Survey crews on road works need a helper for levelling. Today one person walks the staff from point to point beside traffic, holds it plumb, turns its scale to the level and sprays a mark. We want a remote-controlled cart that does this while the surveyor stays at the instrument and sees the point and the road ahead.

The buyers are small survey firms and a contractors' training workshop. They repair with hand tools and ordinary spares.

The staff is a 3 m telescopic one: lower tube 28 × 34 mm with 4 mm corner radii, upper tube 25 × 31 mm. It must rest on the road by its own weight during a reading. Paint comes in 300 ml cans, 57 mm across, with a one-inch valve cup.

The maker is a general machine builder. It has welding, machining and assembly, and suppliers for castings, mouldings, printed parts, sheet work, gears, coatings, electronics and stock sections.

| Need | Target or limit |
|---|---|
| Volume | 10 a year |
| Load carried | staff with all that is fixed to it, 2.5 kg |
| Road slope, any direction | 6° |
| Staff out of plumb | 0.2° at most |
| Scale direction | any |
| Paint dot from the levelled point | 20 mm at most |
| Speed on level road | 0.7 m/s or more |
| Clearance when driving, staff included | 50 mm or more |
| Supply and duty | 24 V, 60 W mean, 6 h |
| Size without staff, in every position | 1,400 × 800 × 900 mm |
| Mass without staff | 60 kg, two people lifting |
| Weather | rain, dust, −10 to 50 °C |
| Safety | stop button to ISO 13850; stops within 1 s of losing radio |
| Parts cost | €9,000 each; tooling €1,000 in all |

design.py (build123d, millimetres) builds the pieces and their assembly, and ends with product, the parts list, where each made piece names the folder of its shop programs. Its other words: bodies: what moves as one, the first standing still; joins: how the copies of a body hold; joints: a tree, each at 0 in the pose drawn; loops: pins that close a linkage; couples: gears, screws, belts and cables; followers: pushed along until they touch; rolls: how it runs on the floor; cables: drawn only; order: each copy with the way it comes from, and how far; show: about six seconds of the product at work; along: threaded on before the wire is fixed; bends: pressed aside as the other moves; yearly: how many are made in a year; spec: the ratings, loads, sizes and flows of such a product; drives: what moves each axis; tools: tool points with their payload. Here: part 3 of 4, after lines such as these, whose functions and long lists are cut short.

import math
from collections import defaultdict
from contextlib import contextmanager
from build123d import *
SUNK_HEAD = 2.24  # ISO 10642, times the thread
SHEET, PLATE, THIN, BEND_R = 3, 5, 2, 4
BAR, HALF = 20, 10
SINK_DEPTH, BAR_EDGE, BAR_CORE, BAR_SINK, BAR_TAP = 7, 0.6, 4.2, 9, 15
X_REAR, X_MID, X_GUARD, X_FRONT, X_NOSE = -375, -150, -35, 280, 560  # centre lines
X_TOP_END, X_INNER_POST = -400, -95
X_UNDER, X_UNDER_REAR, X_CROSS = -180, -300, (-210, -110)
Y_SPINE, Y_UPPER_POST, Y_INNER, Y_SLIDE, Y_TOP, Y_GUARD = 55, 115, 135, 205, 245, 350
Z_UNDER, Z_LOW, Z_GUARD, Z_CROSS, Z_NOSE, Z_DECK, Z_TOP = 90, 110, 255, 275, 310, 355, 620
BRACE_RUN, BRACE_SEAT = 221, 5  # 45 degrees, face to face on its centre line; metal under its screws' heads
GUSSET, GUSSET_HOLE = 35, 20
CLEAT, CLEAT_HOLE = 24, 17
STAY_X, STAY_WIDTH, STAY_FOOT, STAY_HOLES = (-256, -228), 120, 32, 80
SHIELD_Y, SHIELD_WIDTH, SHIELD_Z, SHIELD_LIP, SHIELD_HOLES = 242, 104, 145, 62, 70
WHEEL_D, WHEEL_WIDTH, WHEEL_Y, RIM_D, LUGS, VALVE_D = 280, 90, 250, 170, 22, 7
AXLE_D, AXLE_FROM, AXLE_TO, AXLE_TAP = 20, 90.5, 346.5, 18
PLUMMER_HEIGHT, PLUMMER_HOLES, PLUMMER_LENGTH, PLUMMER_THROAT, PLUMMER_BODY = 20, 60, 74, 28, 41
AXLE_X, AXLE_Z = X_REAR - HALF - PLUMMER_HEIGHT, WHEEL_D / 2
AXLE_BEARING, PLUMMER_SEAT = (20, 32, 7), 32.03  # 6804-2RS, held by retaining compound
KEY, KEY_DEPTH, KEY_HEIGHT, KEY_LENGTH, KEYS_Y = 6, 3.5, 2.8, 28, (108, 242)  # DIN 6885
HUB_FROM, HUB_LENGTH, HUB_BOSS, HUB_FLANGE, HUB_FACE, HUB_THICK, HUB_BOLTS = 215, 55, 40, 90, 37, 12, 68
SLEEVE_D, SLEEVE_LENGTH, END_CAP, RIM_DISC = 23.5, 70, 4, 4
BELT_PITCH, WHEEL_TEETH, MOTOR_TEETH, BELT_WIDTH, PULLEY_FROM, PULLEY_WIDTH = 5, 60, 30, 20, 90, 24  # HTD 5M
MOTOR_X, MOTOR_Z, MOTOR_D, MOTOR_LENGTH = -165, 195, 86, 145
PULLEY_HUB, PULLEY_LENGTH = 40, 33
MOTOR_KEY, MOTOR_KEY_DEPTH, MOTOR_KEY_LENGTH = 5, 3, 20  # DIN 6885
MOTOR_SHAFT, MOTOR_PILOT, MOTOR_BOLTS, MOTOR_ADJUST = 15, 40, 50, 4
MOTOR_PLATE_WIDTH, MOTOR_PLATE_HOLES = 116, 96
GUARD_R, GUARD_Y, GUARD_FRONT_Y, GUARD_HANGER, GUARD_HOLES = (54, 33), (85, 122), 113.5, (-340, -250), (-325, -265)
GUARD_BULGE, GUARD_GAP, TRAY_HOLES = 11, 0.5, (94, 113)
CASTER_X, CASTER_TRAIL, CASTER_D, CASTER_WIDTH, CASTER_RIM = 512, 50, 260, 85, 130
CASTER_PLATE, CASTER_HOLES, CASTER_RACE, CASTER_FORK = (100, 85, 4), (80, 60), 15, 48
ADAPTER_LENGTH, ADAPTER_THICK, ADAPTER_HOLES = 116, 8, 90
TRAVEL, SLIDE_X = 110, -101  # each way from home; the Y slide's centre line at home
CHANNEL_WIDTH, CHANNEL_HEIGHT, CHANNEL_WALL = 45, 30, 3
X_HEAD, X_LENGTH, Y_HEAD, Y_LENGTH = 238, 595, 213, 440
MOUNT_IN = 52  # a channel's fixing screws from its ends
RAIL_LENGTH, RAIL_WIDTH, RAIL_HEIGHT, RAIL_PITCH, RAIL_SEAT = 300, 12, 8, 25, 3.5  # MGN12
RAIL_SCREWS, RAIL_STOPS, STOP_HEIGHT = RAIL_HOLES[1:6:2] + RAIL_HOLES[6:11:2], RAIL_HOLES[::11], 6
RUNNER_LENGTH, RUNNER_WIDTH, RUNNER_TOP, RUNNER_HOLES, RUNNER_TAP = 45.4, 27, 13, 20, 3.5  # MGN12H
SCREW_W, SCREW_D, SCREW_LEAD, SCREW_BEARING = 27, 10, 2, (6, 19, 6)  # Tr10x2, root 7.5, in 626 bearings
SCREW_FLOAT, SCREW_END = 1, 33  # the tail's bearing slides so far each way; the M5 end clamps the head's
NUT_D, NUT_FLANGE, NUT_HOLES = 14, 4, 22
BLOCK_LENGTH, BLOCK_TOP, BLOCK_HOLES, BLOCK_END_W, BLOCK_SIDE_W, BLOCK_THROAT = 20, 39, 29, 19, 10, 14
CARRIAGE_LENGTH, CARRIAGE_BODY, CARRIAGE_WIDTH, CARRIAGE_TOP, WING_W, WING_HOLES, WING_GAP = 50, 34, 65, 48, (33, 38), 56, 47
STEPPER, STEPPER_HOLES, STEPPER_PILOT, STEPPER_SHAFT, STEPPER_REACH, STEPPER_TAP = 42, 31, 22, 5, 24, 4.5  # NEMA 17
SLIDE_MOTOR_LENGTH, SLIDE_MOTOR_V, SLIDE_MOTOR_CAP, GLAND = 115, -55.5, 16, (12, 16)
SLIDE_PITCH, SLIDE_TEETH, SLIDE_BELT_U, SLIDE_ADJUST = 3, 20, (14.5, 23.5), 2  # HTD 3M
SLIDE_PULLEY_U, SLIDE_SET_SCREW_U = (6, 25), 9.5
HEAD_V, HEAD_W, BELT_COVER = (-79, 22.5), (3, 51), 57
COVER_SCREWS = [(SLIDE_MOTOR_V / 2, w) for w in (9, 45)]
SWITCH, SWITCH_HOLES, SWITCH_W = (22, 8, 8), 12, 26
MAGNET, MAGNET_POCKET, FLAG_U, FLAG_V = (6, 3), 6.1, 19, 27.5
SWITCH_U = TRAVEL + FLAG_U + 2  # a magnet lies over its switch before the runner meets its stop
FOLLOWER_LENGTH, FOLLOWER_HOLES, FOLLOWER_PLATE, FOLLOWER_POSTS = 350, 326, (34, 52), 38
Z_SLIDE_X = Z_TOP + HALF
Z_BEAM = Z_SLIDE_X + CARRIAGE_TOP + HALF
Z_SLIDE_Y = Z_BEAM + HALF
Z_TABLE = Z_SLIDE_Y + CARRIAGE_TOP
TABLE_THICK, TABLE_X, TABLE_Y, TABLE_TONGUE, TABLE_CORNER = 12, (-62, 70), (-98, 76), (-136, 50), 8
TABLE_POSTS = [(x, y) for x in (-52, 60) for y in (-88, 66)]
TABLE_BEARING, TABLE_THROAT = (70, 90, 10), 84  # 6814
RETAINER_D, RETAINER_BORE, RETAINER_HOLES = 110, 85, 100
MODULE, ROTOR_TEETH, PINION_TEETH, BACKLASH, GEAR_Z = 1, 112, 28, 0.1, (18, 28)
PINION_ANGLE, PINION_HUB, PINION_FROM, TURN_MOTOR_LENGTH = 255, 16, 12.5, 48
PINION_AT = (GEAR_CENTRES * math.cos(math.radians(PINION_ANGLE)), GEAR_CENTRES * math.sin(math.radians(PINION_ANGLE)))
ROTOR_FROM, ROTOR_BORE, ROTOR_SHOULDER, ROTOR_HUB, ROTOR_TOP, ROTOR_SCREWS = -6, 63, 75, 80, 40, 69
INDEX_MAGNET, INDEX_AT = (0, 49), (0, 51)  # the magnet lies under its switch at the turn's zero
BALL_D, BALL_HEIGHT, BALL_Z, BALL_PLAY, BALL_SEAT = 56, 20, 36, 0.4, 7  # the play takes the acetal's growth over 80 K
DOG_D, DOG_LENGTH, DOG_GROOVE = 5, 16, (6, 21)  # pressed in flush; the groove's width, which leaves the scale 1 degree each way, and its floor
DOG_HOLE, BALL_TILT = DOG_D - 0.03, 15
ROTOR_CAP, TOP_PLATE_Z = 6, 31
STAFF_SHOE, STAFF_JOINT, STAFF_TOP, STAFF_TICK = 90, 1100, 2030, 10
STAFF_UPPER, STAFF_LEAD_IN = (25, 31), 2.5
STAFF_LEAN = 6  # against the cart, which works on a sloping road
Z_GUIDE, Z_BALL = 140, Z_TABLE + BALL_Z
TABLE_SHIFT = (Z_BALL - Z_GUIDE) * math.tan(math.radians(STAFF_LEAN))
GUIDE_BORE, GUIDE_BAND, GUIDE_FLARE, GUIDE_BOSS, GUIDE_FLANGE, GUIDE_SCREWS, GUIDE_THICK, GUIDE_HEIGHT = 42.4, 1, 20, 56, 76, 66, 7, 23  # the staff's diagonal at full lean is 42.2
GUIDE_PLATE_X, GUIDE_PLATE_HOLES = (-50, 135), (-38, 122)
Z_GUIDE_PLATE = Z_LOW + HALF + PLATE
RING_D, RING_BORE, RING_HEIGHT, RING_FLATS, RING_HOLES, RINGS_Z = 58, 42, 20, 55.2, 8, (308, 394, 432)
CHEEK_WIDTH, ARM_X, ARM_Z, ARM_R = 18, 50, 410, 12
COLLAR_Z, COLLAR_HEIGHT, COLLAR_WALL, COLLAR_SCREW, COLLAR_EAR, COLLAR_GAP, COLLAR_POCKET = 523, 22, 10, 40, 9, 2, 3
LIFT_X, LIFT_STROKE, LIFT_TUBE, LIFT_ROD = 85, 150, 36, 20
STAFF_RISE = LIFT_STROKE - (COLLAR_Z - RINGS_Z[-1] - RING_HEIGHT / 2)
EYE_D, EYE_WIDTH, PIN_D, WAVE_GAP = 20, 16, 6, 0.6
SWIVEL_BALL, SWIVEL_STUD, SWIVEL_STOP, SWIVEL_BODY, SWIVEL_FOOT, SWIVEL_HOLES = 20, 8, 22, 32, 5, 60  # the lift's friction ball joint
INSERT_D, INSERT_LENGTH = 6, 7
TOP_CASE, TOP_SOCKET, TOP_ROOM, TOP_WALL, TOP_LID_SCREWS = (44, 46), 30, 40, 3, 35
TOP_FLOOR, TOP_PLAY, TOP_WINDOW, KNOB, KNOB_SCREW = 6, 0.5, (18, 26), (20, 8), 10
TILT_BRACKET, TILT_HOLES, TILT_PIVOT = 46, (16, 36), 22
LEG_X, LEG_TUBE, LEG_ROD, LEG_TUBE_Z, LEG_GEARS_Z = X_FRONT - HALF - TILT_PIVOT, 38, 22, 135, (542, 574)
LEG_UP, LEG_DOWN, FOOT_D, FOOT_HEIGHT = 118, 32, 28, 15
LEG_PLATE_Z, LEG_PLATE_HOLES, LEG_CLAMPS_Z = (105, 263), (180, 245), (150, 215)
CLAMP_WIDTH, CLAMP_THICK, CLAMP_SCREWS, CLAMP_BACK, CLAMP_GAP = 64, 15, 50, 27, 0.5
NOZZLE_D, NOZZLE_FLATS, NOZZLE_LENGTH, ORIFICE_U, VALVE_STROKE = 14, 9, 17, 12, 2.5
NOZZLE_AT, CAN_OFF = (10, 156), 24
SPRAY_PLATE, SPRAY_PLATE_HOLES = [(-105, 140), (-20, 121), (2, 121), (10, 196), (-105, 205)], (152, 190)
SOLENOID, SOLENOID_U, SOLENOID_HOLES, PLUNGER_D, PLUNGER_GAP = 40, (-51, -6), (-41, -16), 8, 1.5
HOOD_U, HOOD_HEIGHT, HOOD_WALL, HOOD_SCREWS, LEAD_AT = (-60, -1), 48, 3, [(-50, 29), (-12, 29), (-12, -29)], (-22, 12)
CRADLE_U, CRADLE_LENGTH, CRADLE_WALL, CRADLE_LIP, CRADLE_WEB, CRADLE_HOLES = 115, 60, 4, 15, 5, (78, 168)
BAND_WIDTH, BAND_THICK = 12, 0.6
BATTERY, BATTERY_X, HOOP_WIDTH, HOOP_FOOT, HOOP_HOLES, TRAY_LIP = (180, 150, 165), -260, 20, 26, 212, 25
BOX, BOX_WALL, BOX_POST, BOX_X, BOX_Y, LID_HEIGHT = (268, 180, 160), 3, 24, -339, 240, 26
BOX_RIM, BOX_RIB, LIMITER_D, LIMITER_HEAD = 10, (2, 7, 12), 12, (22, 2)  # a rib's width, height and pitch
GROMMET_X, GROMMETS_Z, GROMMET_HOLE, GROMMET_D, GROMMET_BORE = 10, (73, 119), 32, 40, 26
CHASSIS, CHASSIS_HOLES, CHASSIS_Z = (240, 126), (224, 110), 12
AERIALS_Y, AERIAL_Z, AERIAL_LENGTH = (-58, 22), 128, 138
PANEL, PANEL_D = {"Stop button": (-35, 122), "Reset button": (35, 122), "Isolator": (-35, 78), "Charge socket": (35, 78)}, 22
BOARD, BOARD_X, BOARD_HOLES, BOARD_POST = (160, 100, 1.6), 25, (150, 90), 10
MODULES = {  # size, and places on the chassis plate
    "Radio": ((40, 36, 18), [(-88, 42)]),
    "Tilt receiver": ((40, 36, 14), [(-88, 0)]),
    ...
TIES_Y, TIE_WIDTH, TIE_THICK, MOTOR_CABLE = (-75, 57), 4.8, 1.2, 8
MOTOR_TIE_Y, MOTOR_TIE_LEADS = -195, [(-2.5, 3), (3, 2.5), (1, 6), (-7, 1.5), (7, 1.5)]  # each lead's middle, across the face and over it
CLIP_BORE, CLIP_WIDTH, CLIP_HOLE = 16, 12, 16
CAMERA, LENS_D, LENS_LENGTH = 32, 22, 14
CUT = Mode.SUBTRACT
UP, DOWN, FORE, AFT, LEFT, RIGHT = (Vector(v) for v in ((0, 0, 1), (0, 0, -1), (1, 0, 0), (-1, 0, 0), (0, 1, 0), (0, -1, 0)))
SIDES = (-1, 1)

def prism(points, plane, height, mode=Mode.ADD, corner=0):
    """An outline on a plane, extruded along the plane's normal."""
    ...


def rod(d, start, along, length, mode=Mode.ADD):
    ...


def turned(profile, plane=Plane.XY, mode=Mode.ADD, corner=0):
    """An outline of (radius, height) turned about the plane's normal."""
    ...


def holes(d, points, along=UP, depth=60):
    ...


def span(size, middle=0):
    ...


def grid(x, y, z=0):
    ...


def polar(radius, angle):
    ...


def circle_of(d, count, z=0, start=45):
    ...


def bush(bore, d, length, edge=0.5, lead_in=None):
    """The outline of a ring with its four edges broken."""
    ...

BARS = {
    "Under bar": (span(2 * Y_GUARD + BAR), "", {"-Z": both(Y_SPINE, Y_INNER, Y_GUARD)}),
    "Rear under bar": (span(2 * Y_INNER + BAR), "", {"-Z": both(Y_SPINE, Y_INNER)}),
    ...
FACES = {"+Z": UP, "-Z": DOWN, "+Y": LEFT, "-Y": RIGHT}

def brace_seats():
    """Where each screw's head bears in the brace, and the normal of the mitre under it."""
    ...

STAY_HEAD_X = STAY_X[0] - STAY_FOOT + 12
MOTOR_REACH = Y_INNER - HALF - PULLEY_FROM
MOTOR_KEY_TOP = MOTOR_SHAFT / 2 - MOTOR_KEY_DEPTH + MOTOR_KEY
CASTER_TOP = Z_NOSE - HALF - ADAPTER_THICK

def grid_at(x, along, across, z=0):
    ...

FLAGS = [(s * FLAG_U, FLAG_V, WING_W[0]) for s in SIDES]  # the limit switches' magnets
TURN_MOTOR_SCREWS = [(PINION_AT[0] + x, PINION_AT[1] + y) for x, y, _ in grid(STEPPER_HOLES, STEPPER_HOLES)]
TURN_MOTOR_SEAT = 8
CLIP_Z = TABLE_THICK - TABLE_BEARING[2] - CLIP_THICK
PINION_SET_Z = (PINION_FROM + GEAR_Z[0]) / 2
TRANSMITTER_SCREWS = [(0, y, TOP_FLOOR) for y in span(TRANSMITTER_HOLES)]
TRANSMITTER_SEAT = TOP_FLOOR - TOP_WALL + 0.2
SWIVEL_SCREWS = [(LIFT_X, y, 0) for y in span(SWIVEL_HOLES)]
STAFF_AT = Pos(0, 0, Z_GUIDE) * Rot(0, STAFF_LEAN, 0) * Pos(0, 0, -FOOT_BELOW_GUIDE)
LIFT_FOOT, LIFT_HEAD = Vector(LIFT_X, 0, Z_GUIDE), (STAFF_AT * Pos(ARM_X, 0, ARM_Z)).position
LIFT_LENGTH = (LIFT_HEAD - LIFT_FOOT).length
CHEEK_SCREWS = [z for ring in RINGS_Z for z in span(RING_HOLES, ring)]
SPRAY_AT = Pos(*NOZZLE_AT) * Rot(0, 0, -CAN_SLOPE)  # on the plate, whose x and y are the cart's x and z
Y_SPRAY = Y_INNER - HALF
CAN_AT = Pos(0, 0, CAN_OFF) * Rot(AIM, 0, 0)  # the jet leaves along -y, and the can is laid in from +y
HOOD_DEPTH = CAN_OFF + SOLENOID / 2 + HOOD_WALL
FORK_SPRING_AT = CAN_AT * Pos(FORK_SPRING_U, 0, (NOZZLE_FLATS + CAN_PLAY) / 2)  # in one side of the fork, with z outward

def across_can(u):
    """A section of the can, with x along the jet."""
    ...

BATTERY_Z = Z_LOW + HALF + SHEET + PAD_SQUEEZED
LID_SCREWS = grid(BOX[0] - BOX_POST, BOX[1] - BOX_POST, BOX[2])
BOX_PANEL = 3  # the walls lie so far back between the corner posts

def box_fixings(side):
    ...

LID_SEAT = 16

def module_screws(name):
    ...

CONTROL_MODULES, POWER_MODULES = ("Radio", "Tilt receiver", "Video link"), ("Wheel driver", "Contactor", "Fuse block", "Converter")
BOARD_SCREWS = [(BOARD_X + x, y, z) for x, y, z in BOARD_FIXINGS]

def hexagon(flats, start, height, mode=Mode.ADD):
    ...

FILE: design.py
def make_sunk_screw():
    d, length, head = 8, 25, 8 * SUNK_HEAD / 2
    with BuildPart() as part:
        turned([(0, -length), (0.4 * d, -length), (d / 2, 0.1 * d - length), (d / 2, d / 2 - head), (head, 0), (0, 0)])
        hexagon(5, -3.5, d, CUT)
    return part.part


def make_set_screw(d, length):
    with BuildPart() as part:
        turned([(0, -length), (0.38 * d, -length), (d / 2, 0.12 * d - length), (d / 2, 0), (0, 0)])
        hexagon(d / 2, -0.5 * d, d, CUT)
    return part.part


def make_tapping_screw():
    with BuildPart() as part:
        turned([(0, -9.5), (0.3, -9.5), (1.45, -7.2), (1.45, 0), (2.75, 0), (2.75, 1.4), (1.8, 2.4), (0, 2.4)])
    return part.part


def make_lock_nut(d):
    flats, body, height = {5: (8, 4.7, 6.2), 6: (10, 5.2, 7), 8: (13, 6.8, 9.2)}[d]
    with BuildPart() as part:
        hexagon(flats, 0, body)
        rod(0.9 * flats, (0, 0, 0), UP, height)
        holes(d, [(0, 0, 0)])
    return part.part


def make_washer():
    with BuildPart() as part:
        rod(10, (0, 0, 0), UP, 1)
        holes(5.3, [(0, 0, 0)])
    return part.part


def make_wave_washer():
    """As pressed nearly flat."""
    with BuildPart() as part:
        rod(12, (0, 0, 0), UP, 0.5)
        holes(6.4, [(0, 0, 0)])
    return part.part


def make_hex_screw():
    with BuildPart() as part:
        turned([(0, -25), (1.55, -25), (2, -24.5), (2, 0), (0, 0)])
        hexagon(7, 0, 2.8)
    return part.part


def make_wing_nut():
    wing = [(3.7, 1.8), (7.6, 4.8), (10, 9.2), (6.8, 10.4), (3.2, 5.2)]
    with BuildPart() as part:
        turned([(0, 0), (4, 0), (3.2, 5.2), (0, 5.2)])
        prism(wing + [(-x, z) for x, z in wing[::-1]], Plane.XZ.offset(-0.8), 1.6)
        holes(4, [(0, 0, 0)])
    return part.part


def make_aerial_nut():
    with BuildPart() as part:
        hexagon(13, 0, 4)
        holes(8, [(0, 0, 0)])
    return part.part


def make_dowel(d, length):
    with BuildPart() as part:
        turned([(0, 0), (0.4 * d, 0), (d / 2, 0.1 * d), (d / 2, length - 0.1 * d), (0.4 * d, length), (0, length)])
    return part.part


def make_insert():
    with BuildPart() as part:
        rod(INSERT_D, (0, 0, 0), DOWN, INSERT_LENGTH)
        holes(5, [(0, 0, 0)], DOWN)
    return part.part


def make_magnet():
    with BuildPart() as part:
        rod(MAGNET[0], (0, 0, 0), UP, MAGNET[1])
    return part.part


def make_bearing_ring(size, outer):
    bore, d, width = size
    race = bore + 0.32 * (d - bore)
    with BuildPart() as part:
        turned(bush(race + 0.1, d, width, 0.3) if outer else bush(bore, race, width, 0.3))
    return part.part


# ================================================================ placing: each call is also a step of the assembly
PLACES, BODIES, JOINS, JOINTS, COUPLES, DRIVES, BENDS = defaultdict(list), defaultdict(list), [], [], [], [], []
LAID, STEPS, FIRST_BAR, WAITING = [], [[]], [0], [[]]  # the last three have an entry for each group that is being built
HERE, STAFF_UP = Location(), Vector(TABLE_SHIFT, 0, Z_BALL - Z_GUIDE).normalized()


def frame(origin, z=UP, x=None):
    return Plane(origin, x_dir=x, z_dir=z).location


def point_in(at, point):
    return (at * Pos(point)).position


def way_in(at, way):
    return point_in(at, way) - at.position


def numbers(vector):
    return [round(v, 6) for v in vector]


def copy(piece, at, body="frame"):
    PLACES[piece].append(at)
    BODIES[body].append(name := f"{piece}-{len(PLACES[piece])}")
    return name


def step(names, way, travel):
    STEPS[-1].append({"put": list(names), "from": numbers(Vector(way).normalized()), "travel": travel})


def put(piece, at, way=UP, travel=60, body="frame"):
    step([name := copy(piece, at, body)], way, travel)
    return name


@contextmanager
def aside(name, way, travel):
    """What is put inside is built on the bench, and goes in as one."""
    STEPS.append([])
    FIRST_BAR.append(len(LAID))
    WAITING.append([])
    yield
    steps, left = STEPS.pop(), WAITING.pop()
    FIRST_BAR.pop()
    WAITING[-1].extend(left)
    STEPS[-1].append({"group": name, "steps": steps})
    step(["@" + name], way, travel)


def screws(d, length, points, way, at=HERE, body="frame", room=22):
    """points: where the heads bear; way: the side that they come from."""
    names = [copy(f"Screw M{d}x{length}", at * frame(p, way), body) for p in points]
    step(names, way_in(at, way), length + room)
    return names


def lifted(points, z):
    return [(p[0], p[1], z) for p in points]


def bar_at(point):
    for laid in LAID[FIRST_BAR[-1]:]:
        (start, end), p = BARS[laid["piece"]][0], point_in(laid["at"].inverse(), point)
        if start < p.X < end and math.hypot(p.Y, p.Z) < 0.1:
            return laid


def slot_nut(point, way, piece="Slot nut M5"):
    """A nut under a face of a bar; it is slid in before the bar is laid."""
    laid = bar_at(point - way * HALF)
    laid["nuts"].append(copy(piece, frame(point, way, way_in(laid["at"], FORE)), laid["body"]))


def bolt(points, way, thick, at=HERE, body="frame", room=22):
    """Screws through a piece into slot nuts; points lie on the profile's face."""
    points, way = [point_in(at, p) for p in points], way_in(at, way)
    for point in points:
        slot_nut(point, way)
    screws(5, thick + 5, [p + way * thick for p in points], way, body=body, room=room)


def lay(piece, origin, along, z=UP, way=UP, body="frame"):
    at = frame(origin, z, along)
    LAID.append({"piece": piece, "at": at, "body": body, "name": copy(piece, at, body), "nuts": [], "way": way})
    STEPS[-1].append(LAID[-1])
    WAITING[-1].extend((point_in(at, FORE * x - FACES[face] * HALF), way_in(at, FACES[face]), BAR - SINK_DEPTH) for face, places in BARS[piece][2].items() for x in places)
    return LAID[-1]


def tighten():
    """Drives each waiting screw of a counterbore or a bracket whose other bar is there: into a slot nut, or into its tapped end."""
    for point, out, thick in list(WAITING[-1]):
        if other := bar_at(point - out * HALF):
            if abs(way_in(other["at"], FORE).dot(out)) < 0.5:
                bolt([point], out, thick)
            else:
                screws(5, 25, [point + out * thick], out)
            WAITING[-1].remove((point, out, thick))


def gusset(corner, a, b):
    put("Gusset", frame(corner, b, a), a + b, 15)
    WAITING[-1].extend((Vector(corner) + along * GUSSET_HOLE, out, PLATE) for along, out in ((a, b), (b, a)))
    tighten()


def cleat(corner, a, b):
    put("Cleat", frame(corner, b, a), a + b, 15)
    WAITING[-1].extend([(Vector(corner) + b * HALF, a, SHEET), (Vector(corner) + a * CLEAT_HOLE, b, SHEET)])
    tighten()


def bearing(piece, at, fixed, turning, travel=20):
    step(rings := [copy(piece + " outer", at, fixed), copy(piece + " inner", at, turning)], way_in(at, UP), travel)
    return rings


def magnet(at, seat, body):
    JOINS.append([put("Magnet", at, way_in(at, UP), 10, body), seat, "glue"])


def joint(name, kind, on, at, axis, limits=None, moves=None, **more):
    JOINTS.append({"name": name, "type": kind, "on": on, "moves": moves or name, "at": numbers(at), "axis": numbers(axis)} | ({"range": limits} if limits else {}) | more)


def pose(x=0, y=0, turn=0, lift=0, **more):
    """The four axes that hold the staff, with the table measured from home."""
    return {"table x": x - TABLE_SHIFT, "table y": y, "staff turn": turn, "lift": lift} | more


def others_held(axis):
    """The staff's other drives hold their places, while its passive joints follow."""
    return {name: 0 for name in pose() if name != axis}


def drive(name, by, rated, peak, speed, **more):
    DRIVES.append({"joint": name, "by": by, "rated": rated, "peak": peak, "speed": speed} | more)


def order(items):
    """The steps, with each bar and its slot nuts as a group."""
    steps = []
    for item in items:
        if "group" in item:
            item = item | {"steps": order(item["steps"])}
        elif "piece" in item:
            name, (start, end) = item["name"], BARS[item["piece"]][0]
            if item["nuts"]:
                steps.append({"group": name, "steps": [{"put": [name]}, {"put": item["nuts"], "from": numbers(way_in(item["at"], FORE)), "travel": end - start + 10}]})
            item = {"put": ["@" + name if item["nuts"] else name], "from": numbers(item["way"]), "travel": 60}
        steps.append(item)
    return steps


# ================================================================ the cart, from the road up
def build_lower_frame():
    lay("Rear under bar", (X_UNDER_REAR, 0, Z_UNDER), LEFT)
    for s, piece in zip(SIDES, ("Right belt tray", "Left belt tray")):
        put(piece, HERE)
        bolt([(X_UNDER_REAR + HALF, s * y, Z_UNDER) for y in TRAY_HOLES], FORE, PLATE)
    lay("Spine rail", (0, Y_SPINE, Z_LOW), FORE)
    build_clip("spine")
    lay("Spine rail", (0, -Y_SPINE, Z_LOW), FORE)
    lay("Under bar", (X_UNDER, 0, Z_UNDER), LEFT, way=DOWN)
    tighten()
    put("Guide plate", Pos(0, 0, Z_LOW + HALF))
    bolt([(x, y, Z_LOW + HALF) for x in GUIDE_PLATE_HOLES for y in span(2 * Y_SPINE)], UP, PLATE)


def build_guard(s, name):
    """A wheel's cage is built on the bench with its motor, where a driver reaches all round it."""
    floor, roof = Z_LOW + HALF, Z_GUARD - HALF

    def level(rail, z, face, way):
        lay(rail, (0, s * Y_INNER, z), FORE, RIGHT * s)
        lay("Guard bar", (X_GUARD, 0, z), LEFT * s)
        lay(rail, (0, s * Y_GUARD, z), FORE, LEFT * s)
        gusset((X_GUARD, s * (Y_GUARD - HALF), face), RIGHT * s, way)
        gusset((X_INNER_POST + HALF, s * Y_INNER, face), FORE, way)

    with aside(name + " guard", UP, 120):
        level("Lower guard rail", Z_LOW, floor, UP)
        lay("Guard post", (X_GUARD, s * Y_GUARD, 0), UP, AFT)
        gusset((X_GUARD - HALF, s * Y_GUARD, floor), AFT, UP)
        lay("Guard post", (X_INNER_POST, s * Y_INNER, 0), UP, AFT)
        for y in (Y_INNER, Y_GUARD):
            lay("Rear post", (X_REAR, s * y, 0), UP, AFT)
            gusset((X_REAR + HALF, s * y, floor), FORE, UP)
        with aside(name + " guard's top", UP, 110):
            level("Upper guard rail", Z_GUARD, roof, DOWN)
        gusset((X_REAR + HALF, s * Y_GUARD, Z_GUARD + HALF), FORE, UP)
        pulley = build_wheel_motor(s, name)
        if s < 0:
            build_spray_head()
    tighten()
    cleat((X_UNDER - HALF, s * Y_GUARD, Z_LOW - HALF), AFT, DOWN)
    return pulley


def build_wheel_motor(s, name):
    out, face = LEFT * s, Y_INNER - HALF
    at = frame((MOTOR_X, s * face, MOTOR_Z), out, FORE)
    put("Motor plate", frame((MOTOR_X, s * (face - PLATE / 2) + PLATE / 2, MOTOR_Z), RIGHT, FORE), UP, 180)
    bolt([(x, s * face, z) for x in span(MOTOR_PLATE_HOLES, MOTOR_X) for z in (Z_LOW, Z_GUARD)], -out, PLATE)
    motor = [copy("Gearmotor", at), copy("Gearmotor shaft", at, name + " motor"), copy("Gearmotor cap", at)]
    step(motor, out, 280)
    screws(6, 16, grid(MOTOR_BOLTS, MOTOR_BOLTS, -PLATE), DOWN, at)
    middle = at * Pos(0, 0, PULLEY_WIDTH / 2 - MOTOR_REACH)
    put("Motor key", middle * Pos(MOTOR_KEY_TOP - MOTOR_KEY, 0), FORE, 10, name + " motor")
    pulley = put("Motor pulley", at * Pos(0, 0, -MOTOR_REACH), -out, 30, name + " motor")
    put("Set screw M4x10", middle * frame((MOTOR_KEY_TOP + 10, 0, 0), FORE), FORE, 20, name + " motor")
    joint(name + " motor", "hinge", "frame", at.position, LEFT)
    drive(name, motor[:2], 11, 25, 360, brake=True)  # 150 W at 3000 rpm, 25:1 and the belt's 2:1
    for x in X_CROSS:
        with aside(f"{name} cross bar at {x}", UP, 60):
            lay("Cross bar", (x, 0, Z_CROSS), out)
            cleat((x - HALF, s * Y_GUARD, Z_GUARD + HALF), AFT, UP)
        tighten()
    put("Motor shield", Pos(0, s * SHIELD_Y, 0), AFT, 90)
    bolt([(X_CROSS[0] - HALF, s * y, Z_CROSS) for y in span(SHIELD_HOLES, SHIELD_Y)], AFT, SHEET)
    return pulley


def build_wheel(s, name, motor_pulley):
    out, width = LEFT * s, AXLE_BEARING[2]
    on_axle = lambda y, way=out: frame((AXLE_X, s * y, AXLE_Z), way, UP)
    with aside(name, AFT, 220):
        axle = put("Axle", on_axle(AXLE_FROM), body=name)
        put("Key", on_axle(KEYS_Y[1]) * Pos(AXLE_D / 2 - KEY_DEPTH, 0), UP, 10, name)
        put("Wheel hub", on_axle(HUB_FROM), out, 140, name)
        step([copy(piece, on_axle(WHEEL_Y), name) for piece in ("Drive tyre", "Drive rim")], out, 160)
        screws(8, 16, circle_of(HUB_BOLTS, 4, HUB_FACE + RIM_DISC), UP, on_axle(HUB_FROM), name)
        for y, way in ((Y_INNER, -out), (Y_GUARD, out)):
            put("Axle sleeve", on_axle(HUB_FROM if way == -out else HUB_FROM + HUB_LENGTH, way), way, 130, name)
            at = frame(Vector(AXLE_X, s * y, AXLE_Z) + way * HALF, -way, AFT.cross(-way))
            with aside(f"{name} block at {y}", way, 70):
                housing = put("Plummer block", at)
                JOINS.append([bearing("Axle bearing", at * Pos(0, 0, BAR - width), "frame", name)[0], housing, "glue"])
        put("Pulley sleeve", on_axle(PULLEY_FROM + PULLEY_LENGTH), -out, 60, name)
        put("Key", on_axle(KEYS_Y[0]) * Pos(AXLE_D / 2 - KEY_DEPTH, 0), UP, 10, name)
        pulley = put("Wheel pulley", on_axle(PULLEY_FROM), -out, 60, name)
        for y, way in ((PULLEY_FROM, -out), (Y_GUARD - HALF + width, out)):
            put("Axle cap", on_axle(y, way), way, 20, name)
            JOINS.append([*screws(8, 20, [(0, 0, END_CAP)], UP, on_axle(y, way), name), axle, "glue"])  # threadlocker
    for y in (Y_INNER, Y_GUARD):
        screws(5, 16, [(X_REAR - HALF - PLATE, s * y, Z_LOW)], AFT)
        bolt([(X_REAR - HALF, s * y, Z_LOW + PLUMMER_HOLES)], AFT, PLATE)
    toward = Vector(MOTOR_X - AXLE_X, 0, MOTOR_Z - AXLE_Z).normalized()
    loop = copy("Wheel belt", frame((AXLE_X, s * (PULLEY_FROM + (PULLEY_WIDTH - BELT_WIDTH) / 2), AXLE_Z), out, toward))
    STEPS[-1].append({"put": [loop], "in_place": "threaded"})
    put(name.split()[0].title() + " belt guard", HERE, UP, 200)
    bolt([(x, s * Y_INNER, Z_GUARD + HALF) for x in GUARD_HOLES], UP, PLATE)
    joint(name, "hinge", "frame", (AXLE_X, s * WHEEL_Y, AXLE_Z), LEFT)
    COUPLES.append({"follows": name + " motor", "drive": name, "between": [motor_pulley, pulley], "belt": loop})


def build_battery():
    floor = Z_LOW + HALF
    tray = put("Battery tray", Pos(BATTERY_X, 0, floor) * Rot(0, 0, 90), UP, 250)
    for s in SIDES:
        JOINS.append([put("Battery pad", Pos(BATTERY_X, s * Y_SPINE, floor + SHEET), UP, 250), tray, "glue"])
    put("Battery", Pos(BATTERY_X, 0, BATTERY_Z), UP, 250)
    for s in SIDES:
        put("Battery hoop", Pos(BATTERY_X, s * Y_SPINE, floor + SHEET), UP, 250)
        bolt([(x, s * Y_SPINE, floor) for x in span(HOOP_HOLES, BATTERY_X)], UP, SHEET + THIN)


def build_deck():
    """Its posts and stays are screwed from below, so it is built on the bench."""
    with aside("deck", UP, 60):
        lay("Deck rear bar", (X_REAR, 0, Z_DECK), LEFT)
        for s in SIDES:
            lay("Deck rail", (0, s * Y_TOP, Z_DECK), FORE)
            put("Deck stay", Pos(0, s * Y_TOP, 0), DOWN)
            bolt([(STAY_HEAD_X, s * Y_TOP, Z_DECK - HALF)], DOWN, SHEET)
            gusset((X_MID - HALF, s * (Y_TOP - HALF), Z_DECK), AFT, RIGHT * s)
        lay("Deck front bar", (X_MID, 0, Z_DECK), LEFT)
        for s in SIDES:
            lay("Upper post", (X_MID, s * Y_TOP, 0), UP, AFT)
            lay("Upper post", (X_REAR, s * Y_UPPER_POST, 0), UP, AFT)
        tighten()
        build_clip("deck")
    for s in SIDES:
        bolt([(X_CROSS[0], s * y, Z_CROSS + HALF) for y in span(STAY_HOLES, Y_TOP)], UP, SHEET)
        gusset((X_REAR, s * (Y_GUARD - HALF), Z_DECK - HALF), RIGHT * s, DOWN)

def build_upper_frame():
    under_top = Z_TOP - HALF
    for s in SIDES:
        with aside(f"front post at {s * Y_SPINE}", UP, 60):
            lay("Front post", (X_FRONT, s * Y_SPINE, 0), UP, AFT)
            for k in SIDES:
                gusset((X_FRONT, s * Y_SPINE + k * HALF, under_top), LEFT * k, DOWN)
        lay("Outrigger rail", (0, s * Y_SPINE, Z_NOSE), FORE, LEFT * s, FORE)
        gusset((X_FRONT - HALF, s * Y_SPINE, Z_LOW + HALF), AFT, UP)
        for way in (UP, DOWN):
            gusset(Vector(X_FRONT + HALF, s * Y_SPINE, Z_NOSE) + way * HALF, FORE, way)
        at = Pos(X_FRONT + HALF + BRACE_RUN / 2, s * Y_SPINE, Z_NOSE + HALF + BRACE_RUN / 2) * Rot(0, 45, 0)
        put("Brace", at, FORE + UP)
        for seat, normal in brace_seats():
            bolt([seat + normal * BRACE_SEAT], -normal, BRACE_SEAT, at)
    with aside("top frame", UP, 60):
        lay("Top front bar", (X_FRONT, 0, Z_TOP), LEFT)
        for s in SIDES:
            lay("Slide bearer", (0, s * Y_SLIDE, Z_TOP), FORE)
        lay("Top rear bar", (X_REAR, 0, Z_TOP), LEFT)
        build_camera(frame((X_REAR, CAMERA / 2, under_top), DOWN, LEFT), way_in(Rot(0, -15, 0), AFT))
        for s in SIDES:
            lay("Top rail", (0, s * Y_TOP, Z_TOP), FORE, LEFT * s)
            gusset((X_REAR, s * (Y_UPPER_POST + HALF), under_top), LEFT * s, DOWN)
            for k in SIDES:
                gusset((X_MID + k * HALF, s * Y_TOP, under_top), FORE * k, DOWN)
    tighten()


CAPPED = {"Under bar": (0, 1), "Lower guard rail": (1,), "Upper guard rail": (1,), "Cross bar": (1,), "Deck rear bar": (0, 1),
          "Deck rail": (1,), "Outrigger rail": (1,), "Top rail": (0, 1),
          "Table beam": (0, 1), "Spine rail": (0,), "Rear under bar": (0, 1)}


def cap_bars(body):
    for laid in LAID:
        for end in CAPPED.get(laid["piece"], ()) if laid["body"] == body else ():
            way = FORE if end else AFT
            cap = put("End cap", laid["at"] * frame((BARS[laid["piece"]][0][end], 0, 0), way, UP), way_in(laid["at"], way), 10, body)
            JOINS.append([cap, laid["name"], "press"])


def build_caster():
    at, axle = Pos(CASTER_X, 0, 0), frame((CASTER_X - CASTER_TRAIL, 0, CASTER_D / 2), LEFT, FORE)
    put("Caster adapter", at * Pos(0, 0, CASTER_TOP), DOWN)
    step([copy("Washer", at * frame(p, DOWN)) for p in grid(ADAPTER_HOLES, 2 * Y_SPINE, CASTER_TOP)], DOWN, 10)
    bolt(grid(ADAPTER_HOLES, 2 * Y_SPINE, Z_NOSE - HALF), DOWN, ADAPTER_THICK + 1, at)
    step([copy("Caster plate", at), copy("Caster fork", at, "caster swivel"), copy("Caster axle", axle, "caster swivel"),
          copy("Caster rim", axle, "caster wheel"), copy("Caster tyre", axle, "caster wheel")], DOWN, 60)
    for x, y, z in grid(*CASTER_HOLES, CASTER_TOP - CASTER_PLATE[2]):
        put("Lock nut M8", at * frame((x, y, z), DOWN, FORE), FORE * x, 30)
    step([copy("Sunk screw", at * Pos(p)) for p in grid(*CASTER_HOLES, CASTER_TOP + ADAPTER_THICK)], UP, 30)
    lay("Outrigger bar", (X_NOSE, 0, Z_NOSE), LEFT, way=FORE)  # it lies over two of the caster's screws
    tighten()
    joint("caster swivel", "hinge", "frame", (CASTER_X, 0, CASTER_TOP - CASTER_PLATE[2] - CASTER_RACE - 3), UP)
    joint("caster wheel", "hinge", "caster swivel", axle.position, LEFT)


def pin_bolt(length, at, half, body):
    """An M6 screw and its lock nut as a pin along y."""
    screws(PIN_D, length, [(0, -half, 0)], RIGHT, at, body)
    put("Lock nut M6", at * frame((0, half, 0), LEFT), way_in(at, LEFT), 15, body)


def build_leg():
    at, front = Pos(LEG_X, 0, 0), X_FRONT + HALF
    for s in SIDES:
        bracket = frame((X_FRONT - HALF, s * (EYE_WIDTH / 2 + 0.2), Z_TOP), AFT, LEFT * s)
        put("Angle bracket", bracket, AFT)
        bolt([(x, 0, 0) for x in TILT_HOLES], UP, SHEET, bracket)
    put("Leg plate", frame((front, 0, 0), FORE, LEFT), FORE, 30)
    bolt([(front, y, z) for y in span(2 * Y_SPINE) for z in LEG_PLATE_HOLES], FORE, SHEET)
    cylinder = [copy("Leg cylinder", at), copy("Leg rod", at, "leg")]
    STEPS[-1].append({"put": cylinder, "path": [numbers(AFT * 85), numbers(UP * Z_TOP + UP * BAR)]})
    pin_bolt(30, at * Pos(0, 0, Z_TOP), EYE_WIDTH / 2 + 0.2 + SHEET, "frame")
    for z, way in zip(LEG_CLAMPS_Z, (DOWN, UP)):
        put("Leg saddle", at * Pos(0, 0, z), way, 130 if way == DOWN else 120)
        put("Leg clamp", at * Pos(0, 0, z) * Rot(0, 0, 180), AFT, 30)
        screws(5, 60, [(front + SHEET, y, z) for y in span(CLAMP_SCREWS)], FORE)
    put("Leg foot", at, DOWN, 20, "leg")
    joint("leg", "slide", "frame", (LEG_X, 0, LEG_TUBE_Z + 20), DOWN, [-LEG_UP, LEG_DOWN])
    drive("leg", cylinder, 300, 500, 10)


def build_lift():
    plate = Pos(0, 0, Z_GUIDE_PLATE)
    along = (LIFT_HEAD - LIFT_FOOT).normalized()
    at = frame(LIFT_FOOT, along, LEFT.cross(along))
    put("Lower guide", plate)
    screws(4, 12, circle_of(GUIDE_SCREWS, 4, GUIDE_THICK), UP, plate)
    with aside("lift", UP, 40):
        step(swivel := [copy("Swivel socket", Pos(LIFT_FOOT)), copy("Swivel ball", at, "lift cylinder")], UP, 40)
        step(cylinder := [copy("Lift cylinder", at, "lift cylinder"), copy("Lift rod", at, "lift")], along, 40)
    screws(4, 10, lifted(SWIVEL_SCREWS, SWIVEL_FOOT), UP, plate)
    with aside("pusher", STAFF_UP, 40):
        for s in SIDES:
            put("Pusher cheek", STAFF_AT * frame((0, s * (RING_FLATS + SHEET) / 2 + SHEET / 2, ARM_Z), RIGHT, FORE), LEFT * s, 20, "pusher")
            for z in RINGS_Z if s < 0 else ():
                put("Pusher ring", STAFF_AT * Pos(0, 0, z - RING_HEIGHT / 2), LEFT, 20, "pusher")
            screws(4, 8, [(0, s * (RING_FLATS / 2 + SHEET), z) for z in CHEEK_SCREWS], LEFT * s, STAFF_AT, "pusher")
    for s in SIDES:
        put("Pin spacer", frame(LIFT_HEAD + LEFT * s * RING_FLATS / 2, RIGHT * s), FORE, 30, "pusher")
        washer = put("Wave washer", frame(LIFT_HEAD + LEFT * s * (EYE_WIDTH / 2 + WAVE_GAP), RIGHT * s), FORE, 30, "pusher")
    pin_bolt(70, Pos(LIFT_HEAD), RING_FLATS / 2 + SHEET, "pusher")
    joint("lift cylinder", "ball", "frame", LIFT_FOOT, along, {"tilt": [-11, 11], "lean": [-8, 17], "turn": [-4, 4]}, holds_by=swivel)
    joint("lift", "slide", "lift cylinder", LIFT_FOOT + along * (LIFT_LENGTH - 50), along, [0, LIFT_STROKE])
    joint("pusher", "hinge", "lift", LIFT_HEAD, LEFT, [-4, 0.5], holds_by=[washer, cylinder[1]])
    drive("lift", cylinder, 100, 150, 25)


SPRAYER = frame((0, -Y_SPRAY, 0), RIGHT, FORE)
SPRAY = SPRAYER * SPRAY_AT
CAN_ALONG = way_in(SPRAY, FORE)


def build_spray_head():
    axis = SPRAY * Pos(0, 0, CAN_OFF)
    with aside("spray head", FORE, 110):
        hood, spring_at = put("Spray hood", SPRAY), SPRAY * FORK_SPRING_AT
        JOINS.append([put("Fork spring", spring_at, way_in(spring_at, UP), 20), hood, "press"])
        step(solenoid := [copy("Spray solenoid", axis), copy("Spray plunger", axis, "spray")], LEFT, 50)
        screws(3, 8, [(u, 0, HOOD_DEPTH) for u in SOLENOID_HOLES], UP, SPRAY)
        put("Spray plate", SPRAYER * Pos(0, 0, -SHEET), LEFT, 20)
        screws(3, 6, lifted(HOOD_SCREWS, HOOD_WALL), UP, SPRAY, room=HOOD_DEPTH)
    bolt([(X_INNER_POST, z, 0) for z in SPRAY_PLATE_HOLES], DOWN, SHEET, SPRAYER)
    joint("spray", "slide", "frame", point_in(axis, (sum(SOLENOID_U) / 2, 0, 0)), CAN_ALONG, [0, PLUNGER_GAP + VALVE_STROKE])
    drive("spray", solenoid, 40, 40, 100)  # its own spring draws it back without current


def build_paint_can():
    can = SPRAY * CAN_AT
    cradle = put("Can cradle", SPRAY, RIGHT)
    bolt([(x, -Y_SPINE - HALF, Z_LOW) for x in CRADLE_HOLES], RIGHT, CRADLE_WEB)
    step([paint := copy("Paint can", can), copy("Nozzle", can, "nozzle")], way_in(can, LEFT), 60)
    STEPS[-1].append({"put": [band := copy("Can band", SPRAY * across_can(CRADLE_U - BAND_WIDTH / 2).location)], "in_place": "opened"})
    JOINS.extend([band, piece, "clamp"] for piece in (paint, cradle))
    joint("nozzle", "slide", "frame", point_in(can, (26, 0, 0)), CAN_ALONG, [0, VALVE_STROKE])


def box_at(side):
    return Pos(BOX_X, side * BOX_Y, Z_DECK + HALF)


def build_box(side):
    at, wall = box_at(side), -BOX[0] / 2 + BOX_PANEL
    deck = at * Pos(0, 0, CHASSIS_Z + SHEET)
    box = put("Control box" if side < 0 else "Power box", at, AFT, 300)
    step([copy("Limiter", at * Pos(p)) for p in box_fixings(side)], UP, BOX[2])
    bolt(box_fixings(side), UP, BOX_WALL + LIMITER_HEAD[1], at, room=BOX[2])
    for z in GROMMETS_Z:
        JOINS.append([put("Grommet", at * frame((GROMMET_X, -side * (BOX[1] / 2 - BOX_PANEL), z), RIGHT * side), RIGHT * side, 15), box, "snap"])
    with aside("control chassis" if side < 0 else "power chassis", UP, 160):
        put("Control chassis" if side < 0 else "Power chassis", at * Pos(0, 0, CHASSIS_Z))
        for name in CONTROL_MODULES if side < 0 else POWER_MODULES:
            for place in MODULES[name][1]:
                put(name, deck * Pos(*place))
            screws(3, 6, lifted(module_screws(name), 2), UP, deck)
        if side < 0:
            step([copy("Board spacer", deck * Pos(p)) for p in BOARD_SCREWS], UP, 20)
            put("Controller board", deck * Pos(BOARD_X, 0, BOARD_POST))
            screws(3, 16, lifted(BOARD_SCREWS, BOARD_POST + BOARD[2]), UP, deck)
    screws(4, 10, grid(*CHASSIS_HOLES), UP, deck)
    fittings = [("Aerial", "Aerial nut", y, AERIAL_Z) for y in AERIALS_Y] if side < 0 else [(piece, "Panel nut", *place) for piece, place in PANEL.items()]
    for piece, nut, y, z in fittings:
        put(piece, at * frame((wall, y, z), AFT, UP), AFT, 50)
        put(nut, at * frame((wall + BOX_WALL, y, z), FORE, UP), FORE, 45)
    put("Box lid", at * Pos(0, 0, BOX[2]), UP, 10)
    screws(4, 25, lifted(LID_SCREWS, BOX[2] + LID_SEAT), UP, at)


def build_camera(bracket, look):
    put("Angle bracket", bracket, way_in(bracket, UP), 20)
    bolt([(x, 0, 0) for x in TILT_HOLES], UP, SHEET, bracket)
    put("Camera", frame(point_in(bracket, (0, 0, TILT_PIVOT)), look.cross(RIGHT), look), RIGHT, 10)
    screws(6, 10, [(SHEET, 0, TILT_PIVOT)], FORE, bracket)


def build_rail(at, place, carrier, mover, length):
    """at: the middle of the rail's underside; place: where the runner stands. It is pushed along to reach the screws under it."""
    step([copy("Guide rail", at, carrier), runner := copy("Runner", at * Pos(place, 0), mover)], UP, 40)
    for covered in (False, True):
        screws(3, length, [(u, 0, RAIL_SEAT) for u in RAIL_SCREWS if (abs(u - place) < RAIL_PITCH + 2) == covered], UP, at, carrier)
    STEPS[-1][-1]["aside"] = {runner: numbers(way_in(at, AFT) * 2 * RAIL_PITCH)}


def build_slide(axis, at, length, home, place, carrier, toward):
    """A ball rail and a lead screw in a channel, with the motor folded back. toward: the axis' plus direction."""
    mover, screw_body, motor_body = f"table {axis.lower()}", f"{axis.lower()} screw", f"{axis.lower()} motor"
    along, across, end = way_in(at, FORE), way_in(at, LEFT), at * Plane.YZ.location
    carriage, screw_at, motor_at = at * Pos(place - home, 0), end * Pos(0, SCREW_W) * Rot(0, 0, 90), end * Pos(SLIDE_MOTOR_V, SCREW_W) * Rot(0, 0, 90)
    channel = put(f"{axis} channel", at, body=carrier)
    bolt([(u, 0, 0) for u in (-MOUNT_IN, MOUNT_IN - length)], UP, CHANNEL_WALL, at, carrier)
    build_rail(rail := at * Pos(-home, 0, CHANNEL_WALL), place, carrier, mover, 12)
    slot_nut(point_in(at, (-home, 0, 0)), UP, "Nut strip")
    step([copy("Rail stop", rail * Pos(u, 0, RAIL_SEAT), carrier) for u in RAIL_STOPS], UP, 40)
    screws(3, 18, [(u, 0, RAIL_SEAT + STOP_HEIGHT) for u in RAIL_STOPS], UP, rail, carrier)
    step(brushes := [copy(f"{axis} brush strip", at * Pos(0, v), carrier) for v in span(CHANNEL_WIDTH - CHANNEL_WALL)], UP, 20)
    JOINS.extend([brush, channel, "glue"] for brush in brushes)
    with aside(f"{axis} carriage", UP, 60):
        seat = put("Carriage", carriage, body=mover)
        for flag in FLAGS:
            magnet(carriage * frame(Vector(flag) + UP * MAGNET[1], DOWN), seat, mover)
    BENDS.extend([brush, seat] for brush in brushes)
    screws(3, 20, grid(RUNNER_HOLES, RUNNER_HOLES, WING_W[0]), UP, carriage, mover)
    screw, nut = copy(f"{axis} lead screw", at * Pos(0, 0, SCREW_W), screw_body), copy(f"{axis} lead nut", carriage * Pos(CARRIAGE_LENGTH / 2, 0, SCREW_W), mover)
    step([screw, nut], along, length)
    screws(3, 10, [(CARRIAGE_LENGTH / 2 + NUT_FLANGE, v, SCREW_W) for v in span(NUT_HOLES)], FORE, carriage, mover)
    for block_at, housing, sunk, plate, thick in ((at * Pos(-length, 0) * Rot(0, 0, 180), "Tail block", SCREW_FLOAT, "Tail plate", SHEET), (at, "Screw block", 0, "Head plate", PLATE)):
        out = way_in(block_at, FORE)
        put(housing, block_at, out, 60, carrier)
        rings_at = block_at * frame((-SCREW_BEARING[2] - sunk, 0, SCREW_W), FORE)
        JOINS.append([bearing("Screw bearing", rings_at, carrier, screw_body, SCREW_END + 10)[1], screw, "press"])
        for s in SIDES:
            screws(4, 10, [(-BLOCK_LENGTH / 2, s * CHANNEL_WIDTH / 2, BLOCK_SIDE_W)], LEFT * s, block_at, carrier)
        put(plate, block_at * Plane.YZ.location, out, 40, carrier)
        screws(4, 12, [(thick, v, BLOCK_END_W) for v in span(BLOCK_HOLES)], FORE, block_at, carrier)
    step(motor := [copy("Slide motor", motor_at, carrier), copy("Slide motor shaft", motor_at, motor_body)], -along, 26)
    screws(3, 8, grid(STEPPER_HOLES, STEPPER_HOLES, PLATE), UP, motor_at, carrier)
    put("Screw spacer", screw_at, along, 40, screw_body)
    pulleys = []
    for piece, seat, bore, body in (("Stepper pulley", motor_at, STEPPER_SHAFT, motor_body), ("Screw pulley", screw_at, SCREW_BEARING[0], screw_body)):
        pulleys.append(put(piece, seat, along, 30, body))
        put("Set screw M3x5", seat * frame((bore / 2 - 0.5 + 5, 0, SLIDE_SET_SCREW_U), FORE), UP, 15, body)
    put("Lock nut M5", screw_at * Pos(0, 0, SLIDE_PULLEY_U[1]), along, 15, screw_body)
    STEPS[-1].append({"put": [loop := copy("Slide belt", end * Pos(SLIDE_MOTOR_V, SCREW_W, SLIDE_BELT_U[0]), carrier)], "in_place": "threaded"})
    put("Belt cover", end * Pos(0, 0, PLATE), along, 40, carrier)
    put("Belt lid", end * Pos(0, 0, PLATE + BELT_COVER), along, 10, carrier)
    screws(4, 65, lifted(COVER_SCREWS, PLATE + BELT_COVER + SHEET), UP, end, carrier)
    put(f"{axis} cover", at * Pos(0, 0, BLOCK_TOP), UP, 20, carrier)
    screws(3, 8, grid_at(-length / 2, length - BLOCK_LENGTH, BLOCK_HOLES, BLOCK_TOP + THIN), UP, at, carrier)
    for s in SIDES:
        switch = at * frame((s * SWITCH_U - home, CHANNEL_WIDTH / 2, SWITCH_W), LEFT, FORE)
        put("Hall switch", switch, across, 10, carrier)
        screws(3, 12, [(x, 0, SWITCH[2]) for x in span(SWITCH_HOLES)], UP, switch, carrier)
    offset = place * along.dot(toward)
    joint(mover, "slide", carrier, point_in(carriage, (0, 0, CHANNEL_WALL + RAIL_HEIGHT)), toward, [-TRAVEL - offset, TRAVEL - offset], after=others_held(mover))
    joint(screw_body, "hinge", carrier, point_in(screw_at, (0, 0, -3)), toward)
    joint(motor_body, "hinge", carrier, motor_at.position, toward)
    COUPLES.append({"follows": screw_body, "drive": mover, "ratio": -360 / SCREW_LEAD, "between": [screw, nut], "unit": True})
    COUPLES.append({"follows": motor_body, "drive": screw_body, "between": pulleys, "belt": loop})
    drive(mover, motor, 100, 200, 20)  # 0.3 N m at 600 rpm on a 2 mm lead


BEAM_X = SLIDE_X + TABLE_SHIFT
TABLE_AT = Pos(TABLE_SHIFT, 0, Z_TABLE)


def build_xy_table():
    build_slide("X", Pos(X_HEAD, -Y_SLIDE, Z_SLIDE_X), X_LENGTH, X_HEAD - SLIDE_X, TABLE_SHIFT, "frame", FORE)
    strip, runner = Pos(SLIDE_X, Y_SLIDE, Z_SLIDE_X), Pos(BEAM_X, Y_SLIDE, Z_SLIDE_X + PLATE + RUNNER_TOP)
    put("Follower strip", strip)
    bolt([(x, 0, 0) for x in span(FOLLOWER_HOLES)], UP, PLATE, strip)
    build_rail(strip * Pos(0, 0, PLATE), TABLE_SHIFT, "frame", "table x", 8)
    put("Follower plate", runner, body="table x")
    screws(3, 8, grid(RUNNER_HOLES, RUNNER_HOLES, PLATE), UP, runner, "table x")
    step([copy("Follower spacer", runner * Pos(0, y, PLATE), "table x") for y in span(FOLLOWER_POSTS)], UP, 30)
    lay("Table beam", (BEAM_X, 0, Z_BEAM), LEFT, body="table x")
    for length, places in ((25, span(WING_HOLES, -Y_SLIDE)), (45, span(FOLLOWER_POSTS, Y_SLIDE))):
        screws(5, length, [(BEAM_X, y, Z_SLIDE_Y - SINK_DEPTH) for y in places], UP, body="table x")
    build_slide("Y", Pos(BEAM_X, -Y_HEAD, Z_SLIDE_Y) * Rot(0, 0, -90), Y_LENGTH, Y_HEAD, 0, "table x", LEFT)


def build_rotary_table():
    at, body = TABLE_AT, "table y"
    tooth = 360 / ROTOR_TEETH
    mesh = PINION_ANGLE + 180 + (PINION_ANGLE % tooth) * ROTOR_TEETH / PINION_TEETH + 180 / PINION_TEETH
    motor_at = at * Pos(*PINION_AT)
    shaft_at = motor_at * Rot(0, 0, mesh)
    with aside("rotary table", UP, 60):
        put("Table plate", at, body=body)
        step(motor := [copy("Turn motor", motor_at, body), copy("Turn motor shaft", shaft_at, "turn motor")], DOWN, 30)
        screws(3, 12, lifted(TURN_MOTOR_SCREWS, TURN_MOTOR_SEAT), UP, at, body)
        bearing("Table bearing", at * Pos(0, 0, TABLE_THICK - TABLE_BEARING[2]), body, "staff turn")
        put("Bearing retainer", at * Pos(0, 0, TABLE_THICK), body=body)
        screws(3, 8, circle_of(RETAINER_HOLES, 3, TABLE_THICK + THIN, 90), UP, at, body)
        pinion = put("Pinion", shaft_at, UP, 20, "turn motor")
        put("Set screw M3x5", shaft_at * frame((STEPPER_SHAFT / 2 - 0.5 + 5, 0, PINION_SET_Z), FORE), way_in(shaft_at, FORE), 8, "turn motor")
        rotor = put("Rotor", at, body="staff turn")
        JOINS.append([put("Rotor clip", at * Pos(0, 0, CLIP_Z), DOWN, 10, "staff turn"), rotor, "snap"])
        magnet(at * Pos(*INDEX_MAGNET, GEAR_Z[1] - MAGNET[1]), rotor, "staff turn")
        put("Guide ball", Pos(TABLE_SHIFT, 0, Z_BALL) * Rot(0, STAFF_LEAN, 0), UP, 30, "guide ball")
        JOINS.append([put("Dowel 5x16", at * frame((ROTOR_HUB / 2 - DOG_LENGTH, 0, BALL_Z), FORE), FORE, 40, "staff turn"), rotor, "press"])
        put("Rotor cap", at, body="staff turn")
        screws(3, 12, circle_of(ROTOR_SCREWS, 4, ROTOR_TOP + ROTOR_CAP), UP, at, "staff turn")
        step([copy("Table spacer", at * Pos(*p, TABLE_THICK), body) for p in TABLE_POSTS], UP, 30)
        put("Table cover", at * Pos(0, 0, TOP_PLATE_Z), body=body)
        screws(4, 35, lifted(TABLE_POSTS, TOP_PLATE_Z + PLATE), UP, at, body)
        index = at * Pos(*INDEX_AT, TOP_PLATE_Z + PLATE)
        put("Hall switch", index, body=body)
        screws(3, 12, [(x, 0, SWITCH[2]) for x in span(SWITCH_HOLES)], UP, index, body)
    screws(5, 25, [(x, 0, TABLE_THICK) for x in span(WING_HOLES, SLIDE_X)], UP, at, body)
    joint("staff turn", "hinge", body, point_in(at, (0, 0, TABLE_THICK / 2)), UP, [-180, 180], after=others_held("staff turn"))
    joint("turn motor", "hinge", body, motor_at.position, UP)
    joint("guide ball", "ball", "staff turn", (TABLE_SHIFT, 0, Z_BALL), STAFF_UP, {"tilt": [-BALL_TILT, BALL_TILT], "lean": list(span(2 * BALL_TILT, STAFF_LEAN)), "turn": [0, 0]})  # the dog pin keeps it from turning
    COUPLES.append({"follows": "turn motor", "drive": "staff turn", "ratio": -ROTOR_TEETH / PINION_TEETH, "between": [pinion, rotor]})
    drive("staff turn", motor, 1, 1.6, 30)  # 0.4 N m through 4:1


def build_staff():
    at, top = STAFF_AT, STAFF_AT * Pos(0, 0, STAFF_TOP)
    collar, ear = put("Collar", at * Pos(0, 0, COLLAR_Z), RIGHT, 60, "staff"), Vector(COLLAR_SCREW, 0, COLLAR_Z + COLLAR_HEIGHT / 2)
    sections = [copy(piece, at, "staff") for piece in ("Staff base", "Staff shoe", "Staff extension", "Staff band")]
    step(sections, STAFF_UP, 820)
    JOINS.append([collar, sections[0], "clamp"])
    put("Hex screw", at * frame(ear + RIGHT * (COLLAR_EAR - COLLAR_POCKET), RIGHT, FORE), RIGHT, 30, "staff")
    put("Wing nut", at * frame(ear + LEFT * COLLAR_EAR, LEFT, FORE), LEFT, 25, "staff")
    with aside("top unit", STAFF_UP, TOP_SOCKET + 10):
        case = put("Top case", top, STAFF_UP, 30, "staff")
        JOINS.append([put("Insert", top * frame((0, -TOP_CASE[1] / 2, -TOP_SOCKET / 2), RIGHT), RIGHT, 10, "staff"), case, "press"])
        put("Tilt transmitter", top * Pos(0, 0, TOP_FLOOR), STAFF_UP, 50, "staff")
        screws(3, 8, lifted(TRANSMITTER_SCREWS, TRANSMITTER_SEAT), DOWN, top, "staff", TOP_SOCKET + 5)
        put("Top lid", top * Pos(0, 0, TOP_ROOM), STAFF_UP, 10, "staff")
        step([copy("Tapping screw", top * Pos(x, 0, TOP_ROOM + TOP_WALL), "staff") for x in span(TOP_LID_SCREWS)], STAFF_UP, 12)
    put("Thumb screw", top * frame((0, -STAFF_UPPER[1] / 2 - KNOB_SCREW, -TOP_SOCKET / 2), RIGHT), RIGHT, 15, "staff")
    # The road ends its fall at 0; over a hollow it sinks 81 further, until the collar lies on the pusher
    joint("staff rise", "slide", "guide ball", (TABLE_SHIFT, 0, Z_BALL), STAFF_UP, [0, STAFF_RISE + 3], "staff")


CLIPS = {  # the screw's place on a bar, that face's normal, the way from the screw to the loop, and the body
    "post": ((X_MID + HALF, -Y_TOP, 490), FORE, LEFT, "frame"),
    "top rail": ((-240, -Y_TOP - HALF, Z_TOP), RIGHT, UP, "frame"),
    "deck": ((X_MID, 12, Z_DECK - HALF), DOWN, RIGHT, "frame"),
    "spine": ((170, Y_SPINE - HALF, Z_LOW), RIGHT, UP, "frame"),
    "beam": ((BEAM_X - HALF, -100, Z_BEAM), AFT, DOWN, "table x"),
}


def build_clip(name):
    point, face, toward, body = CLIPS[name]
    put("Cable clip", frame(Vector(point) + toward * CLIP_HOLE, face, -toward), face, 15, body)
    bolt([point], face, SHEET, body=body)


MOTOR_TIE_AT = frame((BEAM_X + SLIDE_MOTOR_V, MOTOR_TIE_Y, Z_SLIDE_Y + SCREW_W), AFT, DOWN)  # the leads run along a tie's y
TABLE_TIE_AT = TABLE_AT * frame((SLIDE_X, 0, TABLE_THICK / 2), UP, LEFT)


def build_ties():
    ties = [("Cable tie", Pos(X_MID, y, Z_DECK), "frame", "Deck front bar-1") for y in TIES_Y]
    ties += [("Motor tie", MOTOR_TIE_AT, "table x", "Slide motor-2"), ("Table tie", TABLE_TIE_AT, "table y", "Table plate-1")]
    for piece, at, body, seat in ties:
        STEPS[-1].append({"put": [tie := copy(piece, at, body)], "in_place": "tied"})
        JOINS.append([tie, seat, "tie"])


WHEELS = {-1: "right wheel", 1: "left wheel"}
build_lower_frame()
build_camera(frame((X_UNDER + HALF, CAMERA / 2, Z_UNDER), FORE, LEFT), way_in(Rot(0, 30, 0), FORE))
for side, wheel_name in WHEELS.items():
    build_wheel(side, wheel_name, build_guard(side, wheel_name))
build_battery()
build_deck()
for side in SIDES:
    build_box(side)  # before the top frame, which lies over their floor screws
build_upper_frame()
cap_bars("frame")
build_leg()
build_caster()
build_lift()
build_paint_can()
build_xy_table()
cap_bars("table x")
build_rotary_table()
for clip_name in ("post", "top rail", "beam"):
    build_clip(clip_name)
build_ties()
build_staff()


# ================================================================ harness
# Battery rail, 24 V from the 20 Ah pack, 30 A fuse: red and black leads to the isolator and the minus bus in the power box.
#   The charge socket joins it on the battery's side of the isolator, through a 7.5 A way, so the pack charges with the robot dead.
# Drive rail, 24 V through the contactor: a 15 A way to each wheel driver (10 A), and a 7.5 A way to the board's stepper drivers, bridges and spray output.
# Logic rail, 24 V through a 2 A way: the board's 5 V 2 A regulator (processor, both receivers, switches), and the stop loop.
# Stop loop: the stop button, the charge socket's contact (open while a plug is in), and the reset button in parallel with the contactor's holding contact.
#   Its end, ARMED, feeds the contactor's coil and both wheel drivers' enable and brake supply (0.6 A), and is read by the board, whose transistor returns the coil.
#   The button, a charge plug or half a second without radio drops it: the bridges go off, the spring brakes close, and the spray valve shuts.
#   Only the reset button arms it again; the processor has then dropped all commands, and homes the steppers before it takes new ones.
# Video rail, 12 V 2 A from the converter, behind a 2 A way: the video link, which feeds both cameras through their leads.
# Wheel motors with their brakes and Hall sensors: one cable each from its wheel driver; the drivers take commands over RS-485 ("wheel bus"), with a TVS array at the board's plug.
# X, Y and turn steppers: a DRV8825 each on the board; their Hall limit and index switches go to the board's multiplexer.
# Lift and leg cylinders: a bridge each, and a potentiometer each on an analogue input. The leg's current tells when its foot meets the road,
#   and the wheels and the spray solenoid run only while its potentiometer shows it up. Spray solenoid: 2 A from the drive rail through a transistor ("spray").
# The inclinometer on the staff has its own cell and radio, so no cable winds round the staff. The tilt receiver in the control box passes
#   its two angles to the processor ("tilt"), which moves the X and Y slides until both are zero.
# On the board, plugs of one series and pin count have one pin-out: JST VH for supplies and stop loop, XH for drives and wheel bus, PH for sensors and receivers.
CABLES, TAKEN = [], defaultdict(int)
BLACK, RED, GREY, WHITE = "black rubber", "#b5261e rubber", "#9a9da0 rubber", "#e6e6e6 rubber"


def stop(point, way=None, body="frame"):
    return body, Vector(point), way


def is_stop(item):
    return isinstance(item, tuple) and isinstance(item[0], str)


def cable(d, finish, *stops):
    stops = [s if is_stop(s) else stop(s) for s in stops]
    points = [point for _, point, _ in stops]
    heading = lambda k: (points[min(k + 1, len(points) - 1)] - points[k]) / max((points[min(k + 1, len(points) - 1)] - points[k]).length, 1) \
        + (points[k] - points[max(k - 1, 0)]) / max((points[k] - points[max(k - 1, 0)]).length, 1)
    CABLES.append({"d": d, "finish": finish, "through": [[body, numbers(point), numbers((way or heading(k)).normalized())] for k, (body, point, way) in enumerate(stops)]})


def into_box(side, level):
    """The next free place in a box's lower or upper grommet."""
    count = TAKEN[side, level] = TAKEN[side, level] + 1
    x, z = polar(8.5, 45 * count) if count < 9 else (0, 0)
    mouth = point_in(box_at(side), (GROMMET_X + x, -side * (BOX[1] / 2 - BOX_PANEL), GROMMETS_Z[level] + z))
    return [stop(mouth + LEFT * side * depth, LEFT * side) for depth in (-10, 10)]


def out_of(stops):
    return [(body, point, way and -way) for body, point, way in stops[::-1]]


def onto(point):
    return [stop(point + UP * 16, DOWN), stop(point, DOWN)]
